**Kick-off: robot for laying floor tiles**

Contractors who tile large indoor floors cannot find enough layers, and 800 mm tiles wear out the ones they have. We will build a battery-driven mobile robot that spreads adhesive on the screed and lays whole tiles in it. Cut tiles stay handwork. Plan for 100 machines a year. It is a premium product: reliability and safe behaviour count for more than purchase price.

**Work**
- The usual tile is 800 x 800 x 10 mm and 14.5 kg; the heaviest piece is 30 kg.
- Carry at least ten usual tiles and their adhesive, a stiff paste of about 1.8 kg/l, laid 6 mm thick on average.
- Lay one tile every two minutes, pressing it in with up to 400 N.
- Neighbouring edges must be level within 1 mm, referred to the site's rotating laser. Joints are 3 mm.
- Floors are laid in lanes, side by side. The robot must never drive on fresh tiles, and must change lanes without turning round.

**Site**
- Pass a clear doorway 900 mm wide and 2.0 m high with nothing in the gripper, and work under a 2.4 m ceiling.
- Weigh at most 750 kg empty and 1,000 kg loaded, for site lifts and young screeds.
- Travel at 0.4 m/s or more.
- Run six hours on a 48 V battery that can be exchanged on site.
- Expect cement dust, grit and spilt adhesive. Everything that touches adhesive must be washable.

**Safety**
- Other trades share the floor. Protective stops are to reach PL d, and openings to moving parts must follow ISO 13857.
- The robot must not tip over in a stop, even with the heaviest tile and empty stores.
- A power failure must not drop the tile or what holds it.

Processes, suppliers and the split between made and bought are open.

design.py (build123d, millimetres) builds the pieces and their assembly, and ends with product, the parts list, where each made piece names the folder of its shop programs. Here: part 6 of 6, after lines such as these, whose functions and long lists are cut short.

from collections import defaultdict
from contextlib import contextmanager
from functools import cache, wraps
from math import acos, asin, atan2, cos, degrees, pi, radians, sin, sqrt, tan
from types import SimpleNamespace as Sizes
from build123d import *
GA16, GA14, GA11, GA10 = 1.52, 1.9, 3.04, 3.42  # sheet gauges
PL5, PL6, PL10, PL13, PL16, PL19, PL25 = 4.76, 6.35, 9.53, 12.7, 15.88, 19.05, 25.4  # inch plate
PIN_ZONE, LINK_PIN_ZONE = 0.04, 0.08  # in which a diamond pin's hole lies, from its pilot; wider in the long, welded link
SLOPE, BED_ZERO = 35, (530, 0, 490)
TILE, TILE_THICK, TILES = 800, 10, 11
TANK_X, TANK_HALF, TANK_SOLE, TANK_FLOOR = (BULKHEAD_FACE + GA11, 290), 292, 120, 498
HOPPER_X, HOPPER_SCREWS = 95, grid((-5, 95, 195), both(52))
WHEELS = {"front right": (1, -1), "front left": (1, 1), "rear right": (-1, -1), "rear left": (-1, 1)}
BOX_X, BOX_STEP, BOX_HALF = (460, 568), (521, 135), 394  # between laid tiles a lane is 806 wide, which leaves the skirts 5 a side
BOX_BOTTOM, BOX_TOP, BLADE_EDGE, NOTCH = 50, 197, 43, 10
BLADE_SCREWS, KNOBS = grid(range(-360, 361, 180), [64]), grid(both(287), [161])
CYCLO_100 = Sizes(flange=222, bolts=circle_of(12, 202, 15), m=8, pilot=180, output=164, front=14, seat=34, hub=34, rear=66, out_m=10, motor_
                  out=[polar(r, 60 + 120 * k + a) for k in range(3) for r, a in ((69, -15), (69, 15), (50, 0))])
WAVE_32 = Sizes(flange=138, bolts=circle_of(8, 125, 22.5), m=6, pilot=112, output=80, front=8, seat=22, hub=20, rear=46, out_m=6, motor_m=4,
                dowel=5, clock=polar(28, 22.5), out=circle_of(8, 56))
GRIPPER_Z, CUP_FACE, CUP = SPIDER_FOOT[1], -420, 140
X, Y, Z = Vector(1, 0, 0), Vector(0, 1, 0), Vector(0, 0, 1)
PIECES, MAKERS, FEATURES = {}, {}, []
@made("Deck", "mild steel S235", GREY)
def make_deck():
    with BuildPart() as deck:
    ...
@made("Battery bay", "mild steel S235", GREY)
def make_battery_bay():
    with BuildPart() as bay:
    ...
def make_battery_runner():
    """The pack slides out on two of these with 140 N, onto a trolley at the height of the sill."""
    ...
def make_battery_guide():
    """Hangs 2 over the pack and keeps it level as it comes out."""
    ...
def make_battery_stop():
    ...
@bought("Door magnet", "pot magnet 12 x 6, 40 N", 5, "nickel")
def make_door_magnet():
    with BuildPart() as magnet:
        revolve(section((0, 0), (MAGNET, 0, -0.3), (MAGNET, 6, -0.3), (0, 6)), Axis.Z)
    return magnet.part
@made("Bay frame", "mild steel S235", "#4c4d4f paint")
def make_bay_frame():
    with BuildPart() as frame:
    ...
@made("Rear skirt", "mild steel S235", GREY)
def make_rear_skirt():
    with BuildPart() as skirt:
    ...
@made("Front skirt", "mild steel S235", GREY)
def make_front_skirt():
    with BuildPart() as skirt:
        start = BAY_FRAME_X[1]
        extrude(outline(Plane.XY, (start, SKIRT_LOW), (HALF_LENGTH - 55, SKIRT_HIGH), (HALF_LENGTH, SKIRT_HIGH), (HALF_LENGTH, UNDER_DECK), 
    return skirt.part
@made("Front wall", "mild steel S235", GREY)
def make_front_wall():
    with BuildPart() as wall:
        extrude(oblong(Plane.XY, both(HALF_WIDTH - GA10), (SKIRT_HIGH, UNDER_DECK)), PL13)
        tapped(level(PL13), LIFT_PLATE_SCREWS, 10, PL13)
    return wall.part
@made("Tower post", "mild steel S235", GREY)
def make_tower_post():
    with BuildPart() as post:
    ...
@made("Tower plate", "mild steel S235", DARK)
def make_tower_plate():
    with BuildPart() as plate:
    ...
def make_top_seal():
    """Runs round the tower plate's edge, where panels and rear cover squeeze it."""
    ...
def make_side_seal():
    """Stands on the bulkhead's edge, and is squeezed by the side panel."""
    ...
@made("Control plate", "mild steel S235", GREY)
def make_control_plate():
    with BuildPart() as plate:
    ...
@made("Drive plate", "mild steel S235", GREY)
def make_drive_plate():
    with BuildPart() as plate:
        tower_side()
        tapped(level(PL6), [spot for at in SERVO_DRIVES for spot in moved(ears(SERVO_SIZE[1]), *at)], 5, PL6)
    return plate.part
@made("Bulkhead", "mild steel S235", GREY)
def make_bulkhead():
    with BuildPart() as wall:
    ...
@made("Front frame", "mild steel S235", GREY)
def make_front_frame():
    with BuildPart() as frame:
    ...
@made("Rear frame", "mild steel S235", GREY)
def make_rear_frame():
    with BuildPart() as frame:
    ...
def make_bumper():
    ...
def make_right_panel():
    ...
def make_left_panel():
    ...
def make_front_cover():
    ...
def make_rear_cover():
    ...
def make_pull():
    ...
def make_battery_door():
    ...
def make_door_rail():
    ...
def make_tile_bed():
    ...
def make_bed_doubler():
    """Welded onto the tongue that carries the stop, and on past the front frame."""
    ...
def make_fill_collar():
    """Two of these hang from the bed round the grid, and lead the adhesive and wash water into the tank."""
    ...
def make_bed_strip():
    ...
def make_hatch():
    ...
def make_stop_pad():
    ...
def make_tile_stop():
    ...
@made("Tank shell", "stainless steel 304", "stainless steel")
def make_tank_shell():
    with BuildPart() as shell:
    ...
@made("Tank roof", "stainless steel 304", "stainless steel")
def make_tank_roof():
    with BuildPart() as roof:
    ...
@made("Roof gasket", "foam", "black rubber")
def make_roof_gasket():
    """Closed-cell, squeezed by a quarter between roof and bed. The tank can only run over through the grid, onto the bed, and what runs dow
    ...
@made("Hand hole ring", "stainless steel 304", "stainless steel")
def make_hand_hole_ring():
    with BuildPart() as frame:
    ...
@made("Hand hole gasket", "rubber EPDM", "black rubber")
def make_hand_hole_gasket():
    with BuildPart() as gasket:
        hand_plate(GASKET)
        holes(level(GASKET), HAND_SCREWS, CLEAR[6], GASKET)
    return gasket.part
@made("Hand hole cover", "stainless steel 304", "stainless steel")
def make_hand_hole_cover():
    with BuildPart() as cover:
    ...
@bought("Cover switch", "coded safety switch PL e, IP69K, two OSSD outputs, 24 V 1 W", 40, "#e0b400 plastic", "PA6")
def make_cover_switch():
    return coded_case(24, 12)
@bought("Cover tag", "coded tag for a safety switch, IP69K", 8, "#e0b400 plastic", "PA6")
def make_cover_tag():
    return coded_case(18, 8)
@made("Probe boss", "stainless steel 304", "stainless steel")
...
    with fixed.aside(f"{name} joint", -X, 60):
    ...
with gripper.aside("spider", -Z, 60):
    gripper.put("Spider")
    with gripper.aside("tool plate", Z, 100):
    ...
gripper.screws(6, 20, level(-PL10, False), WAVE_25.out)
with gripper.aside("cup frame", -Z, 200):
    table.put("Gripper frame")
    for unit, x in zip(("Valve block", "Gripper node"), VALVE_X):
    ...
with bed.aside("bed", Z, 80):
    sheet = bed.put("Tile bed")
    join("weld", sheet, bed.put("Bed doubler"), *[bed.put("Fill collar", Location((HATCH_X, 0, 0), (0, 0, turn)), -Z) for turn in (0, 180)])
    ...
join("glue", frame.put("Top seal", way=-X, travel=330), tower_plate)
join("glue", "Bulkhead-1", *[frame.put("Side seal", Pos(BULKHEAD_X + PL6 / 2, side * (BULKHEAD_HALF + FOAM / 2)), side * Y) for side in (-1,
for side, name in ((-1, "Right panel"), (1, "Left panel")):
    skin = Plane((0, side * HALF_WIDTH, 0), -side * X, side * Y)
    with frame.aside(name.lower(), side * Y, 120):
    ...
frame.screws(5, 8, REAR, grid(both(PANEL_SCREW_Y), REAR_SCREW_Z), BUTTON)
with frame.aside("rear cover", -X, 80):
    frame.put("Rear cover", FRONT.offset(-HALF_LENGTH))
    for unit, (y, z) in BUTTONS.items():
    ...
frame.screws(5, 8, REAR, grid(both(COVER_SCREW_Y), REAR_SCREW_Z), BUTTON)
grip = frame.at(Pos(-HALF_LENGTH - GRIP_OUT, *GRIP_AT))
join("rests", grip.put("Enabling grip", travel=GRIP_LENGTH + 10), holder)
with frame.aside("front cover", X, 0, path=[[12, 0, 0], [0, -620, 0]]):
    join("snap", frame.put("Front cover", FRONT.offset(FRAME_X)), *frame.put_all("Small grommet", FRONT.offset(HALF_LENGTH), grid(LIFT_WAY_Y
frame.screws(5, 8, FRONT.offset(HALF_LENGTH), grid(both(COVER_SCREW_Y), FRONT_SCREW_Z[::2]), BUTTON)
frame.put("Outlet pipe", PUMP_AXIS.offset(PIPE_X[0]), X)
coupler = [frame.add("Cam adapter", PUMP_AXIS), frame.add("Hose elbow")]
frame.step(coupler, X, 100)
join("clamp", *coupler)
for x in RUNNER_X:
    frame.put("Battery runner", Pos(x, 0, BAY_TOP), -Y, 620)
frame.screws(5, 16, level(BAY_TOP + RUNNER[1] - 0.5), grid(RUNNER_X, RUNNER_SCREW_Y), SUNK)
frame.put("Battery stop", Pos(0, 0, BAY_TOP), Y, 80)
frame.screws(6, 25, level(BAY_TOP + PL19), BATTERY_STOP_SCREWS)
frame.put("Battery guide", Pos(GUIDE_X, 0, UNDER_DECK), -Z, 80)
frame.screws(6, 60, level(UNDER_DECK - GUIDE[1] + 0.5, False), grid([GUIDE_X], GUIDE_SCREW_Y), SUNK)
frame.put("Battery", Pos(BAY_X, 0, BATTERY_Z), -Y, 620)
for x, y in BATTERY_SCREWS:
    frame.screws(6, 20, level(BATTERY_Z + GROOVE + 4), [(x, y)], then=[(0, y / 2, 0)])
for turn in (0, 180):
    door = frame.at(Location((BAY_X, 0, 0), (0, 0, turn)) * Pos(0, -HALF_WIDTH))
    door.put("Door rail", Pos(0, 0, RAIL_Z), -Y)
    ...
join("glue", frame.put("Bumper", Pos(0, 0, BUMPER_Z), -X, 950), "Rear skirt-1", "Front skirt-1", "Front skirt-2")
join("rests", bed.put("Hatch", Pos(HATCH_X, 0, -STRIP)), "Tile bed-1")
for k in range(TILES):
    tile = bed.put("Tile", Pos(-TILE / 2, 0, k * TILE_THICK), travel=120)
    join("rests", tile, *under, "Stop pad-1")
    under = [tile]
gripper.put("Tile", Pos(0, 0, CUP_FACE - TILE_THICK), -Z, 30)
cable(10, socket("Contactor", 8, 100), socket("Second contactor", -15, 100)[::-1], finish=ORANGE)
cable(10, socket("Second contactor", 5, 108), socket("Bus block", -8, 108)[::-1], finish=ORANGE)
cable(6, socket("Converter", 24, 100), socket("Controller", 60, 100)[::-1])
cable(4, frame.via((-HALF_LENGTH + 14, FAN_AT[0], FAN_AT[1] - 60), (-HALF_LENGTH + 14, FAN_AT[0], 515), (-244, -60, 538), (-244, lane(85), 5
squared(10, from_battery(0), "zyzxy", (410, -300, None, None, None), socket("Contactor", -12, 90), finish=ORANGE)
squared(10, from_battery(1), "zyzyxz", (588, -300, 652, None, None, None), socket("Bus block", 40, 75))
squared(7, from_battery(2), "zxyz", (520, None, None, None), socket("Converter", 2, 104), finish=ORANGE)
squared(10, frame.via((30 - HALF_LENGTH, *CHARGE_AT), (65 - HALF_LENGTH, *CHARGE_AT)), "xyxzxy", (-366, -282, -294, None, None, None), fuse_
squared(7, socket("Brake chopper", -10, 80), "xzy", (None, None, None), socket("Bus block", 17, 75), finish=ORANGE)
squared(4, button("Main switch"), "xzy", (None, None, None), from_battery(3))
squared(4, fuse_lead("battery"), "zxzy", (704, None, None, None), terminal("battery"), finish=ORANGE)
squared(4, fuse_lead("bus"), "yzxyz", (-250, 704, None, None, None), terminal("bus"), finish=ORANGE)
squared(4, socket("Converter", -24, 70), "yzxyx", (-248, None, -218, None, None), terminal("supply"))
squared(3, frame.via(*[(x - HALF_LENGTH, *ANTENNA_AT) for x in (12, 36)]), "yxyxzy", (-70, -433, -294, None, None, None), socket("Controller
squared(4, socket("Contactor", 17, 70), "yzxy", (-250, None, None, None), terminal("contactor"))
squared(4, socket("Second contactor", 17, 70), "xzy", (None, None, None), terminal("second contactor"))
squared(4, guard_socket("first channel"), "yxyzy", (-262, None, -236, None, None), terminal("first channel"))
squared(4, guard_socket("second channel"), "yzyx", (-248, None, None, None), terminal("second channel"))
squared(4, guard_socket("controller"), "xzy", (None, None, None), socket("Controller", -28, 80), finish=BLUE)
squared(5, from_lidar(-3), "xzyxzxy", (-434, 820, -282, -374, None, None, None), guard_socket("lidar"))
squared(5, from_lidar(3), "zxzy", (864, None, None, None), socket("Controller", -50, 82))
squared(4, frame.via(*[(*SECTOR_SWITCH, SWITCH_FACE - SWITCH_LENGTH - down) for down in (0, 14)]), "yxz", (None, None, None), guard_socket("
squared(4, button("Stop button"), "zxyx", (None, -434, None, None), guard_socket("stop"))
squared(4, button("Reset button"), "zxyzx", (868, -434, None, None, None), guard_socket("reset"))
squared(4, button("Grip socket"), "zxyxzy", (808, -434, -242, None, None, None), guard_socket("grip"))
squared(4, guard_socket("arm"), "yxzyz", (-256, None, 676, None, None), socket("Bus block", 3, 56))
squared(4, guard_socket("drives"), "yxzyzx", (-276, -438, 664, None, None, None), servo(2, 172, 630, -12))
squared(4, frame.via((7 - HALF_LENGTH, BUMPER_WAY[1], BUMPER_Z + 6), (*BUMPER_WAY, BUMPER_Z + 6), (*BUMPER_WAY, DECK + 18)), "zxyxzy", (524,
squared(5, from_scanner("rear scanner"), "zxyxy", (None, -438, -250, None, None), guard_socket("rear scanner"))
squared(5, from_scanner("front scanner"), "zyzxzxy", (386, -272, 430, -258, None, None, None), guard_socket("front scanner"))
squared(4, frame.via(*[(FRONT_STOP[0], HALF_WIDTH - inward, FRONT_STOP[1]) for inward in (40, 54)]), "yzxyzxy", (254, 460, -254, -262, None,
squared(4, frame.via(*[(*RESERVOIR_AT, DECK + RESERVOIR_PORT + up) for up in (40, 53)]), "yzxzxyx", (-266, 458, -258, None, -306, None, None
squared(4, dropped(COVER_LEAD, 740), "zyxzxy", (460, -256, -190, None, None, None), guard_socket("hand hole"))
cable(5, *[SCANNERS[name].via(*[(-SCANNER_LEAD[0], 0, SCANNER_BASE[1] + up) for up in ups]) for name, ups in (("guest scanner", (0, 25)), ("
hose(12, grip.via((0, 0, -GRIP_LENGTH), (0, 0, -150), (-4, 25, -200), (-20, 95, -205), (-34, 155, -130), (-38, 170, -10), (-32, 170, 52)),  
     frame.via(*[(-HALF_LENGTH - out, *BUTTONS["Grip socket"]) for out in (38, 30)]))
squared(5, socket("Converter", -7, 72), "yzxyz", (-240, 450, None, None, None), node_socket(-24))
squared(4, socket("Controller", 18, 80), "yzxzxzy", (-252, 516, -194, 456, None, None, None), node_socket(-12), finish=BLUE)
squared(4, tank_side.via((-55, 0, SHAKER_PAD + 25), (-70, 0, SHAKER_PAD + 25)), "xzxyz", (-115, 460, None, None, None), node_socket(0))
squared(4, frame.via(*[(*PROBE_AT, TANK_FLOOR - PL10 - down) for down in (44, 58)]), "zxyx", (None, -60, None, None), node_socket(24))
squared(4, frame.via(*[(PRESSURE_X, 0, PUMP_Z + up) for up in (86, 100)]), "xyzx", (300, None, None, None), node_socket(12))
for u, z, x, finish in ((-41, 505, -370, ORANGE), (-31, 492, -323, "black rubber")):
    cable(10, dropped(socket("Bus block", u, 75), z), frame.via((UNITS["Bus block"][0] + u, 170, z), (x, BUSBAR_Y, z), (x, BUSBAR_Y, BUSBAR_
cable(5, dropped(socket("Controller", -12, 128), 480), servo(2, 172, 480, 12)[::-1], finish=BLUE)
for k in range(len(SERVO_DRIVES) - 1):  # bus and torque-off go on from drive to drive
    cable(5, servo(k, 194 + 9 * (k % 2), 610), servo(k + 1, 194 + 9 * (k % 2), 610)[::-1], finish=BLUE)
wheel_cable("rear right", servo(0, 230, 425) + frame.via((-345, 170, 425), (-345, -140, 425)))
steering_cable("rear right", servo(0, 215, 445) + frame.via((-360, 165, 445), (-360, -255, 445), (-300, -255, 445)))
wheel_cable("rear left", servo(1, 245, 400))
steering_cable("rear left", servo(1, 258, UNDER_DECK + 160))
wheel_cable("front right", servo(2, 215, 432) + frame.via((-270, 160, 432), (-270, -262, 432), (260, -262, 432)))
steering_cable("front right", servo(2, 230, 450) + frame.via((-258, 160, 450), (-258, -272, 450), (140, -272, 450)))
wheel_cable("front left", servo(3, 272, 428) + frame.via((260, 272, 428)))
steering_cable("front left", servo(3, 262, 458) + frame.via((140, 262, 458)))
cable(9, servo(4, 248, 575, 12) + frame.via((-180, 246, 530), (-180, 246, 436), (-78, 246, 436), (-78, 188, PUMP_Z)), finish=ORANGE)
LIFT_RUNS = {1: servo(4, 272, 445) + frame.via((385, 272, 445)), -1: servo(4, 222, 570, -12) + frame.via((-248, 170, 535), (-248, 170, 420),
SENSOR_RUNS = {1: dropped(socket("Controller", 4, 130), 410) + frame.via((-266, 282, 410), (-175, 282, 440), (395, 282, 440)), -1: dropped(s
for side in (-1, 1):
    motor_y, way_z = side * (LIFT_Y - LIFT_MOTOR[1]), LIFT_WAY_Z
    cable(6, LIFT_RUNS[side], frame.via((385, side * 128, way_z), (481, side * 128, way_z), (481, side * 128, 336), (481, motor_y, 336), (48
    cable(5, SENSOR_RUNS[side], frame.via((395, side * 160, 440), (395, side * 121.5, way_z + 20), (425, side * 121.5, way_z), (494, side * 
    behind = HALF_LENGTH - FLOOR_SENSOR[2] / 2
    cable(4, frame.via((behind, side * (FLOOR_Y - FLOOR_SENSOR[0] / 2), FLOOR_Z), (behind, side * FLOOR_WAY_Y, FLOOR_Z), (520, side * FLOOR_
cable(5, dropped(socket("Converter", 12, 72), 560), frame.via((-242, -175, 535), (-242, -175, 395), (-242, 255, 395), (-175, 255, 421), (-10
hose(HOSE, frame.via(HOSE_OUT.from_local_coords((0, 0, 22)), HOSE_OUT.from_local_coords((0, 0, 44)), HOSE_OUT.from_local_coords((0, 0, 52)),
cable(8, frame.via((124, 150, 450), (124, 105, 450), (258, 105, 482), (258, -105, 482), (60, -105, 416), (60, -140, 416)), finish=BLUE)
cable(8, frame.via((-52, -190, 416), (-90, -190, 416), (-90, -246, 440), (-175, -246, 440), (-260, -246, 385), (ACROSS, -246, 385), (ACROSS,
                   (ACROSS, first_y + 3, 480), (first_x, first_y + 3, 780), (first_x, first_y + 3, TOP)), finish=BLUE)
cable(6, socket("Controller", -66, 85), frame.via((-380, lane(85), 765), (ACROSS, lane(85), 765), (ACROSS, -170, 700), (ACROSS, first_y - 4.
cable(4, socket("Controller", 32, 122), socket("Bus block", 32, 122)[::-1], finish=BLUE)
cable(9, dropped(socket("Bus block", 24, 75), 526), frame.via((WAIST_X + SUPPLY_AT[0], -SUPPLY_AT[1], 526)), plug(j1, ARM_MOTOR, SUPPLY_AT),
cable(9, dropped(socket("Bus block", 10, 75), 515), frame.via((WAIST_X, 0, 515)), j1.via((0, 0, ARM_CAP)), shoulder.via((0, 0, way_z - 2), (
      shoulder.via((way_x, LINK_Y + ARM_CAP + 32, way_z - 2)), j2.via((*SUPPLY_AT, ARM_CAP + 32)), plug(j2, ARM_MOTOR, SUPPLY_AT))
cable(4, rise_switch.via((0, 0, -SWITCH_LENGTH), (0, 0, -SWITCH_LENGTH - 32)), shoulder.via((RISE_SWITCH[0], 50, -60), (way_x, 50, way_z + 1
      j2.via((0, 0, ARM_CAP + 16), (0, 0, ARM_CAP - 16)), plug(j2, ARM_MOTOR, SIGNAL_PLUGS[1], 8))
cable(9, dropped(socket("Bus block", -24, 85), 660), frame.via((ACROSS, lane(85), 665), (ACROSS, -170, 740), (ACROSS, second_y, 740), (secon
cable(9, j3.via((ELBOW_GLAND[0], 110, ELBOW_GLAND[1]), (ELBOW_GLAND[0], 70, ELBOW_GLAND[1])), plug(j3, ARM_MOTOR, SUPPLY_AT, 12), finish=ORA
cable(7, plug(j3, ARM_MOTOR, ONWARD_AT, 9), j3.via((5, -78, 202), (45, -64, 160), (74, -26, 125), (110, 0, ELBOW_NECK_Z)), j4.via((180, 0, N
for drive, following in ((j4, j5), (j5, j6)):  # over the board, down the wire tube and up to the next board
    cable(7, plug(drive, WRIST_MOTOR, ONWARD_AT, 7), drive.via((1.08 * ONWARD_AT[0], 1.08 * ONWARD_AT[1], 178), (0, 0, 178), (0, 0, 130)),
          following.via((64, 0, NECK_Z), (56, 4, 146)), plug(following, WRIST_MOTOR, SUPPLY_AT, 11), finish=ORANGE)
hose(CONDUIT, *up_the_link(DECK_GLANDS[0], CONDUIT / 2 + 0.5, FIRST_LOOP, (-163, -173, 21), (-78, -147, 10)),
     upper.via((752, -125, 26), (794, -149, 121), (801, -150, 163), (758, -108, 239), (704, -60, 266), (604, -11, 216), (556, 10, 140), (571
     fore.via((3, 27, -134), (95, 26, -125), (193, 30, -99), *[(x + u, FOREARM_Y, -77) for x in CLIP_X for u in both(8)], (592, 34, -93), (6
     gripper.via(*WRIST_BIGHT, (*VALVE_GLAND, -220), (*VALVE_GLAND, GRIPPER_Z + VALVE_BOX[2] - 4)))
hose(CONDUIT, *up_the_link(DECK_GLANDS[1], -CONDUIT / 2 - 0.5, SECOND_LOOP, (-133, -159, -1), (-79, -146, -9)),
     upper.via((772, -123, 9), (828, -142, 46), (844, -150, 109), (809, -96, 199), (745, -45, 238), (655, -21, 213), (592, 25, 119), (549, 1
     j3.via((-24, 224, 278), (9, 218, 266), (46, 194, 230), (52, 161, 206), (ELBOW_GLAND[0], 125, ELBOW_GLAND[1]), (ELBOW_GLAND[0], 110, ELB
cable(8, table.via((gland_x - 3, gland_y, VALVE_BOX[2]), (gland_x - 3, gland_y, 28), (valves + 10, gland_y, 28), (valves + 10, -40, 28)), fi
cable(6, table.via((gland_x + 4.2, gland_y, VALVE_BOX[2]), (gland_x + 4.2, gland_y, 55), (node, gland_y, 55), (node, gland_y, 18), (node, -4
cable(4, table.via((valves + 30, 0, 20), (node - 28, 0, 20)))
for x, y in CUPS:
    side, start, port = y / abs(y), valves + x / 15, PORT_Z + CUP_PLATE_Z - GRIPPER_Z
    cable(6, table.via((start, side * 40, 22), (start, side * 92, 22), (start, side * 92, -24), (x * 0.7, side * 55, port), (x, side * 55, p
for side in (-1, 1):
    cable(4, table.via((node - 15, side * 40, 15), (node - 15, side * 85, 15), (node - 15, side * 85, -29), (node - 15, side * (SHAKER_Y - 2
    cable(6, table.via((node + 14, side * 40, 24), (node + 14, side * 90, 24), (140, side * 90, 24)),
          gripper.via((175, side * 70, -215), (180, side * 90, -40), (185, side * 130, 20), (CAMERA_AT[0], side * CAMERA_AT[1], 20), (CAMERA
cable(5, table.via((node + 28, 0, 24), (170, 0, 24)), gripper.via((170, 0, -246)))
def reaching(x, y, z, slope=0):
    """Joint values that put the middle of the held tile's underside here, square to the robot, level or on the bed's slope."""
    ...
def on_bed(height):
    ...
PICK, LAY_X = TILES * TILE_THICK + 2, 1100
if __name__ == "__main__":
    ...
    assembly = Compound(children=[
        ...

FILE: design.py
        *[at * make_link_cover() for at in PLACES["Link cover"]],  # Link cover
        *[at * make_rise_cam() for at in PLACES["Rise cam"]],  # Rise cam
        *[at * make_elbow_housing() for at in PLACES["Elbow housing"]],  # Elbow housing
        *[at * make_elbow_reducer_case() for at in PLACES["Elbow reducer case"]],  # Elbow reducer case
        *[at * make_elbow_reducer_output() for at in PLACES["Elbow reducer output"]],  # Elbow reducer output
        *[at * make_elbow_reducer_input() for at in PLACES["Elbow reducer input"]],  # Elbow reducer input
        *[at * make_elbow_gasket() for at in PLACES["Elbow gasket"]],  # Elbow gasket
        *[at * make_elbow_cap() for at in PLACES["Elbow cap"]],  # Elbow cap
        *[at * make_eye_bolt() for at in PLACES["Eye bolt"]],  # Eye bolt
        *[at * make_conduit_saddle() for at in PLACES["Conduit saddle"]],  # Conduit saddle
        *[at * make_forearm_tube() for at in PLACES["Forearm tube"]],  # Forearm tube
        *[at * make_forearm_flange() for at in PLACES["Forearm flange"]],  # Forearm flange
        *[at * make_forearm_plug() for at in PLACES["Forearm plug"]],  # Forearm plug
        *[at * make_wrist_dowel() for at in PLACES["Wrist dowel"]],  # Wrist dowel
        *[at * make_loop_guard() for at in PLACES["Loop guard"]],  # Loop guard
        *[at * make_conduit_clip() for at in PLACES["Conduit clip"]],  # Conduit clip
        *[at * make_wrist_housing() for at in PLACES["Wrist housing"]],  # Wrist housing
        *[at * make_wrist_reducer_case() for at in PLACES["Wrist reducer case"]],  # Wrist reducer case
        *[at * make_wrist_reducer_output() for at in PLACES["Wrist reducer output"]],  # Wrist reducer output
        *[at * make_wrist_reducer_input() for at in PLACES["Wrist reducer input"]],  # Wrist reducer input
        *[at * make_wrist_motor_housing() for at in PLACES["Wrist motor housing"]],  # Wrist motor housing
        *[at * make_wrist_stator() for at in PLACES["Wrist stator"]],  # Wrist stator
        *[at * make_wrist_rotor_shaft() for at in PLACES["Wrist rotor shaft"]],  # Wrist rotor shaft
        *[at * make_wrist_rotor() for at in PLACES["Wrist rotor"]],  # Wrist rotor
        *[at * make_wrist_bearing_outer() for at in PLACES["Wrist bearing outer"]],  # Wrist bearing outer
        *[at * make_wrist_bearing_inner() for at in PLACES["Wrist bearing inner"]],  # Wrist bearing inner
        *[at * make_wrist_bearing_spring() for at in PLACES["Wrist bearing spring"]],  # Wrist bearing spring
        *[at * make_wrist_end_shield() for at in PLACES["Wrist end shield"]],  # Wrist end shield
        *[at * make_wrist_brake() for at in PLACES["Wrist brake"]],  # Wrist brake
        *[at * make_wrist_brake_disc() for at in PLACES["Wrist brake disc"]],  # Wrist brake disc
        *[at * make_wrist_wire_tube() for at in PLACES["Wrist wire tube"]],  # Wrist wire tube
        *[at * make_wrist_gasket() for at in PLACES["Wrist gasket"]],  # Wrist gasket
        *[at * make_wrist_cap() for at in PLACES["Wrist cap"]],  # Wrist cap
        *[at * make_wrist_hub() for at in PLACES["Wrist hub"]],  # Wrist hub
        *[at * make_tool_housing() for at in PLACES["Tool housing"]],  # Tool housing
        *[at * make_tool_reducer_case() for at in PLACES["Tool reducer case"]],  # Tool reducer case
        *[at * make_tool_reducer_output() for at in PLACES["Tool reducer output"]],  # Tool reducer output
        *[at * make_tool_reducer_input() for at in PLACES["Tool reducer input"]],  # Tool reducer input
        *[at * make_tool_gasket() for at in PLACES["Tool gasket"]],  # Tool gasket
        *[at * make_tool_cap() for at in PLACES["Tool cap"]],  # Tool cap
        *[at * make_spider() for at in PLACES["Spider"]],  # Spider
        *[at * make_tool_plate() for at in PLACES["Tool plate"]],  # Tool plate
        *[at * make_outrigger() for at in PLACES["Outrigger"]],  # Outrigger
        *[at * make_camera_bar() for at in PLACES["Camera bar"]],  # Camera bar
        *[at * make_camera_tube() for at in PLACES["Camera tube"]],  # Camera tube
        *[at * make_camera() for at in PLACES["Camera"]],  # Camera
        *[at * make_camera_cap() for at in PLACES["Camera cap"]],  # Camera cap
        *[at * make_camera_hood() for at in PLACES["Camera hood"]],  # Camera hood
        *[at * make_gripper_frame() for at in PLACES["Gripper frame"]],  # Gripper frame
        *[at * make_valve_block() for at in PLACES["Valve block"]],  # Valve block
        *[at * make_gripper_node() for at in PLACES["Gripper node"]],  # Gripper node
        *[at * make_lock_nut() for at in PLACES["Lock nut"]],  # Lock nut
        *[at * make_box_post() for at in PLACES["Box post"]],  # Box post
        *[at * make_receiver_bracket() for at in PLACES["Receiver bracket"]],  # Receiver bracket
        *[at * make_receiver_rib() for at in PLACES["Receiver rib"]],  # Receiver rib
        *[at * make_valve_box() for at in PLACES["Valve box"]],  # Valve box
        *[at * make_small_grommet() for at in PLACES["Small grommet"]],  # Small grommet
        *[at * make_gland_nut() for at in PLACES["Gland nut"]],  # Gland nut
        *[at * make_laser_receiver() for at in PLACES["Laser receiver"]],  # Laser receiver
        *[at * make_isolator() for at in PLACES["Isolator"]],  # Isolator
        *[at * make_cup_block() for at in PLACES["Cup block"]],  # Cup block
        *[at * make_hose_fitting() for at in PLACES["Hose fitting"]],  # Hose fitting
        *[at * make_cup_plate() for at in PLACES["Cup plate"]],  # Cup plate
        *[at * make_suction_cup() for at in PLACES["Suction cup"]],  # Suction cup
        *[at * make_tile_bed() for at in PLACES["Tile bed"]],  # Tile bed
        *[at * make_bed_doubler() for at in PLACES["Bed doubler"]],  # Bed doubler
        *[at * make_fill_collar() for at in PLACES["Fill collar"]],  # Fill collar
        *[at * make_bed_strip() for at in PLACES["Bed strip"]],  # Bed strip
        *[at * make_stop_pad() for at in PLACES["Stop pad"]],  # Stop pad
        *[at * make_tile_stop() for at in PLACES["Tile stop"]],  # Tile stop
        *[at * make_top_seal() for at in PLACES["Top seal"]],  # Top seal
        *[at * make_side_seal() for at in PLACES["Side seal"]],  # Side seal
        *[at * make_right_panel() for at in PLACES["Right panel"]],  # Right panel
        *[at * make_pull() for at in PLACES["Pull"]],  # Pull
        *[at * make_left_panel() for at in PLACES["Left panel"]],  # Left panel
        *[at * make_stop_button() for at in PLACES["Stop button"]],  # Stop button
        *[at * make_button_nut() for at in PLACES["Button nut"]],  # Button nut
        *[at * make_rear_cover() for at in PLACES["Rear cover"]],  # Rear cover
        *[at * make_reset_button() for at in PLACES["Reset button"]],  # Reset button
        *[at * make_grip_socket() for at in PLACES["Grip socket"]],  # Grip socket
        *[at * make_main_switch() for at in PLACES["Main switch"]],  # Main switch
        *[at * make_charge_socket() for at in PLACES["Charge socket"]],  # Charge socket
        *[at * make_fan() for at in PLACES["Fan"]],  # Fan
        *[at * make_air_filter() for at in PLACES["Air filter"]],  # Air filter
        *[at * make_small_lock_nut() for at in PLACES["Small lock nut"]],  # Small lock nut
        *[at * make_grip_holder() for at in PLACES["Grip holder"]],  # Grip holder
        *[at * make_enabling_grip() for at in PLACES["Enabling grip"]],  # Enabling grip
        *[at * make_front_cover() for at in PLACES["Front cover"]],  # Front cover
        *[at * make_outlet_pipe() for at in PLACES["Outlet pipe"]],  # Outlet pipe
        *[at * make_cam_adapter() for at in PLACES["Cam adapter"]],  # Cam adapter
        *[at * make_hose_elbow() for at in PLACES["Hose elbow"]],  # Hose elbow

        *[at * make_battery_runner() for at in PLACES["Battery runner"]],  # Battery runner
        *[at * make_battery_stop() for at in PLACES["Battery stop"]],  # Battery stop
        *[at * make_battery_guide() for at in PLACES["Battery guide"]],  # Battery guide
        *[at * make_battery() for at in PLACES["Battery"]],  # Battery
        *[at * make_door_rail() for at in PLACES["Door rail"]],  # Door rail
        *[at * make_battery_door() for at in PLACES["Battery door"]],  # Battery door
        *[at * make_bumper() for at in PLACES["Bumper"]],  # Bumper
        *[at * make_hatch() for at in PLACES["Hatch"]],  # Hatch
        *[at * make_tile() for at in PLACES["Tile"]],  # Tile
        *[at * make_screw("Button screw", 3, 8) for at in PLACES["Button screw M3x8"]],  # Button screw M3x8
        *[at * make_screw("Button screw", 4, 6) for at in PLACES["Button screw M4x6"]],  # Button screw M4x6
        *[at * make_screw("Button screw", 4, 8) for at in PLACES["Button screw M4x8"]],  # Button screw M4x8
        *[at * make_screw("Button screw", 4, 10) for at in PLACES["Button screw M4x10"]],  # Button screw M4x10
        *[at * make_screw("Button screw", 4, 16) for at in PLACES["Button screw M4x16"]],  # Button screw M4x16
        *[at * make_screw("Button screw", 5, 8) for at in PLACES["Button screw M5x8"]],  # Button screw M5x8
        *[at * make_screw("Button screw", 5, 10) for at in PLACES["Button screw M5x10"]],  # Button screw M5x10
        *[at * make_screw("Button screw", 5, 12) for at in PLACES["Button screw M5x12"]],  # Button screw M5x12
        *[at * make_screw("Button screw", 5, 16) for at in PLACES["Button screw M5x16"]],  # Button screw M5x16
        *[at * make_screw("Button screw", 5, 20) for at in PLACES["Button screw M5x20"]],  # Button screw M5x20
        *[at * make_screw("Button screw", 6, 10) for at in PLACES["Button screw M6x10"]],  # Button screw M6x10
        *[at * make_screw("Button screw", 6, 14) for at in PLACES["Button screw M6x14"]],  # Button screw M6x14
        *[at * make_screw("Button screw", 8, 12) for at in PLACES["Button screw M8x12"]],  # Button screw M8x12
        *[at * make_screw("Button screw", 8, 16) for at in PLACES["Button screw M8x16"]],  # Button screw M8x16
        *[at * make_screw("Button screw", 8, 20) for at in PLACES["Button screw M8x20"]],  # Button screw M8x20
        *[at * make_screw("Screw", 3, 8) for at in PLACES["Screw M3x8"]],  # Screw M3x8
        *[at * make_screw("Screw", 3, 10) for at in PLACES["Screw M3x10"]],  # Screw M3x10
        *[at * make_screw("Screw", 3, 12) for at in PLACES["Screw M3x12"]],  # Screw M3x12
        *[at * make_screw("Screw", 3, 16) for at in PLACES["Screw M3x16"]],  # Screw M3x16
        *[at * make_screw("Screw", 4, 12) for at in PLACES["Screw M4x12"]],  # Screw M4x12
        *[at * make_screw("Screw", 4, 20) for at in PLACES["Screw M4x20"]],  # Screw M4x20
        *[at * make_screw("Screw", 4, 25) for at in PLACES["Screw M4x25"]],  # Screw M4x25
        *[at * make_screw("Screw", 4, 30) for at in PLACES["Screw M4x30"]],  # Screw M4x30
        *[at * make_screw("Screw", 5, 10) for at in PLACES["Screw M5x10"]],  # Screw M5x10
        *[at * make_screw("Screw", 5, 14) for at in PLACES["Screw M5x14"]],  # Screw M5x14
        *[at * make_screw("Screw", 5, 16) for at in PLACES["Screw M5x16"]],  # Screw M5x16
        *[at * make_screw("Screw", 5, 20) for at in PLACES["Screw M5x20"]],  # Screw M5x20
        *[at * make_screw("Screw", 5, 25) for at in PLACES["Screw M5x25"]],  # Screw M5x25
        *[at * make_screw("Screw", 5, 55) for at in PLACES["Screw M5x55"]],  # Screw M5x55
        *[at * make_screw("Screw", 5, 90) for at in PLACES["Screw M5x90"]],  # Screw M5x90
        *[at * make_screw("Screw", 6, 16) for at in PLACES["Screw M6x16"]],  # Screw M6x16
        *[at * make_screw("Screw", 6, 20) for at in PLACES["Screw M6x20"]],  # Screw M6x20
        *[at * make_screw("Screw", 6, 25) for at in PLACES["Screw M6x25"]],  # Screw M6x25
        *[at * make_screw("Screw", 6, 30) for at in PLACES["Screw M6x30"]],  # Screw M6x30
        *[at * make_screw("Screw", 8, 20) for at in PLACES["Screw M8x20"]],  # Screw M8x20
        *[at * make_screw("Screw", 8, 25) for at in PLACES["Screw M8x25"]],  # Screw M8x25
        *[at * make_screw("Screw", 8, 30) for at in PLACES["Screw M8x30"]],  # Screw M8x30
        *[at * make_screw("Screw", 8, 35) for at in PLACES["Screw M8x35"]],  # Screw M8x35
        *[at * make_screw("Screw", 10, 25) for at in PLACES["Screw M10x25"]],  # Screw M10x25
        *[at * make_screw("Screw", 10, 30) for at in PLACES["Screw M10x30"]],  # Screw M10x30
        *[at * make_screw("Screw", 10, 35) for at in PLACES["Screw M10x35"]],  # Screw M10x35
        *[at * make_screw("Screw", 12, 40) for at in PLACES["Screw M12x40"]],  # Screw M12x40
        *[at * make_screw("Sunk screw", 3, 8) for at in PLACES["Sunk screw M3x8"]],  # Sunk screw M3x8
        *[at * make_screw("Sunk screw", 5, 10) for at in PLACES["Sunk screw M5x10"]],  # Sunk screw M5x10
        *[at * make_screw("Sunk screw", 5, 16) for at in PLACES["Sunk screw M5x16"]],  # Sunk screw M5x16
        *[at * make_screw("Sunk screw", 5, 20) for at in PLACES["Sunk screw M5x20"]],  # Sunk screw M5x20
        *[at * make_screw("Sunk screw", 6, 60) for at in PLACES["Sunk screw M6x60"]],  # Sunk screw M6x60
        *[at * make_screw("Sunk screw", 8, 30) for at in PLACES["Sunk screw M8x30"]],  # Sunk screw M8x30
    ])

    product = {
        "name": "Floor tile laying robot",
        "yearly": 100,

        "pieces": PIECES,
        "bodies": BODIES,
        "joins": JOINS,
        "joints": JOINTS,
        "couples": COUPLES,
        "loops": LOOPS,
        "drives": DRIVES,
        "tolerances": {"Shoulder plate": pin_tolerance(4, CYCLO_100.clock), "Wrist hub": pin_tolerance(-4, WAVE_32.clock),
                       "Upper link": pin_tolerance(4, CYCLO_100.clock, ELBOW_DOWEL, zone=LINK_PIN_ZONE)},
        # Two cam switches keep the waist within -4 to 16 degrees and the upper arm within -5 to 85 over level; a stop from top speed runs on by 17 degrees.
        # With 30 kg, bed and tank empty, that stop tips it backward with 1480 Nm against 1640, forward with 1270 against 1730, and sideways with 860 against 1080.
        # Where axes move together the controller keeps arm and tile under 1.5 m/s, which asks no more. Without a tile the arm stands in any pose: 590 Nm against 1080.
        "tools": [{"on": "Suction cup-1", "at": numbers(gripper.point(0, 0, CUP_FACE)), "payload_kg": 30}],
        "rolls": {"along": [1, 0, 0], "wheels": [[f"{corner} wheel", tyre] for corner, tyre in zip(WHEELS, TYRES)]},
        # Cables by diameter, FEP cores in a sleeve. 10: one core of 25 mm2, or 2 x 6 mm2 from the charge socket.
        #   9 to an arm board: 2 x 4 mm2 (45 A); 7 to a wrist board: 2 x 2.5 mm2 (32 A); both with 8 x 0.14 mm2 for CAN, two torque-off channels, their return and the shoulder's switch.
        #   To a motor, three phases, a brake pair and four encoder cores: 9 pump (4 mm2), 8 hub (2.5), 7 steering (1), 6 lift (0.5). Other 7: 2 x 2.5 mm2.
        #   6 to the gripper: 2 x 1 mm2 and single-pair Ethernet; 6 to a camera: Ethernet with supply. 3 to the antenna: coaxial, 50 ohm. 4 and 5: up to eight cores for signals and small 24 V loads.
        # 48 V, 100 A, 150 A for seconds: battery (BMS, 150 A fuse; woken by the key switch) > two contactors in series > bus block.
        #   The charge lead lies before them, with a 50 A fuse at each end: on the first contactor's pole and in the socket.
        #   The safety board charges the bus through 22 ohm across the second contactor, for 1.5 s at most; each of its two leads has a 1 A fuse on its pole. From the block's slow fuses:
        #   32 A each: waist board; shoulder board, through the waist's wire tube; second conduit > elbow board. They give 50 A peak to their motors, and draw 36 A for seconds.
        #   The elbow board's 20 A fuse > forearm tube > the three wrist boards, one after the other.
        #   80 A: 25 mm2 > busbar > five servo drives, each with its 25 A fuse: four with one corner's hub motor, brake and steering motor (13 A), one with the pump
        #   and both lifts (20 A). 25 A: the brake chopper, which takes what the motors feed back once the contactors are open.
        #   Each drive board feeds its motor's three phases and its brake, and reads the motor's optical disc and the output's magnetic ring with its own chips.
        # 24 V, 20 A: battery's 15 A auxiliary outlet > converter > a fuse each for controller (10 A), safety board (5 A), fan (2 A), tank node (3 A) and vacuum pump (6 A),
        #   so the tile stays held in a stop. The safety board feeds the safety controller, and that its guards.
        #   The tank node switches the tank's shaker (1.3 A), feeds and reads the pressure sensor and the level probe, and reports by CAN; if it falls silent the pump stops.
        #   The controller feeds and reads the height and floor sensors, reads the lidar, and through the first conduit feeds (6 A) the gripper node,
        #   which feeds the valves, two shakers, two cameras and the laser receiver.
        # Stop, category 1, on two channels, each guard on its own socket of the safety controller: both stop buttons and the enabling grip (test pulses), bumper (8k2), and by OSSD
        #   the lidar, the rear scanner, the front scanner with its guest, the waist's and the shoulder's cam switch, the vacuum switch and the switch of the hand hole's cover.
        #   It has the drives ramp down, and 0.5 s later takes both torque-off lines from all eleven drives and drops both contactors. Either line alone shuts the brakes without software.
        #   It stays off until the reset button is pressed and let go with all inputs clear, and relays, contactors and each board's two channels and brake switches read back open.
        #   The scanners look 210 over the floor: 1 m each way while it travels, and 3 m ahead while the arm moves, less the tile's own square for the last of its way down.
        #   They miss the flanks, so it goes sideways only at the servo drives' safely limited speed of 50 mm/s, which stops within the bumper's depth.
        #   Half pressed, the grip bridges scanners, lidar and bumper, and only while those drives report that speed. It bridges the cam switches, to stow the arm,
        #   only while the vacuum switch shows no tile; never the stop buttons or the hand hole. It must be let go once a minute, so a stuck one is found.
        #   With the box down each wheel is held to 10 Nm, so a comb that catches stalls the robot with 400 N.
        "cables": CABLES,
        "order": BENCHES[0],
        "show": [
            {"move": {"right lift": -42, "left lift": -42, **reaching(*on_bed(PICK + 160), SLOPE)}, "seconds": 1.0},
            {"move": {"roll": -200, "pump": 720, **reaching(*on_bed(PICK), SLOPE)}, "seconds": 0.5},
            {"move": {"roll": -400, "pump": 1440, **reaching(*on_bed(PICK + 160), SLOPE)}, "seconds": 0.5},
            {"move": {"roll": -TILE, "pump": 2880, **reaching(LAY_X, 0, 640)}, "seconds": 1.2},
            {"move": reaching(LAY_X, 0, 150), "seconds": 0.8},
            {"move": reaching(LAY_X, 0, 6), "seconds": 0.5},
            {"move": {"right lift": 0, "left lift": 0, **reaching(LAY_X, 0, 640), **{f"{corner} steer": 90 for corner in WHEELS}}, "seconds": 1.0},
            {"move": {**dict.fromkeys(reaching(LAY_X, 0, 640), 0), **{f"{corner} steer": 0 for corner in WHEELS}}, "seconds": 0.8},
        ],
        "spec": {
            "grams": 640000, "volts": 48, "run_hours": 6,
            "loads": [{"on": "Tank shell-1", "newtons": 900}, {"on": "Cup plate-1", "newtons": 400, "way": numbers(gripper.way(Z))},  # a full tank; pressing a tile in
                      {"on": "Blade-1", "newtons": 400, "way": [1, 0, 0], "at": [BOX_X[1] - PL5 - GA11, BLADE_SCREWS[-1][0], BLADE_EDGE + NOTCH]}],  # one end of the comb caught
            "flows": [{"of": "tile adhesive", "bar": 4, "in": [HOPPER_X, 0, TANK_FLOOR - 6], "out": numbers(HOSE_OUT.from_local_coords((0, 0, 40)))}],
        },
    }
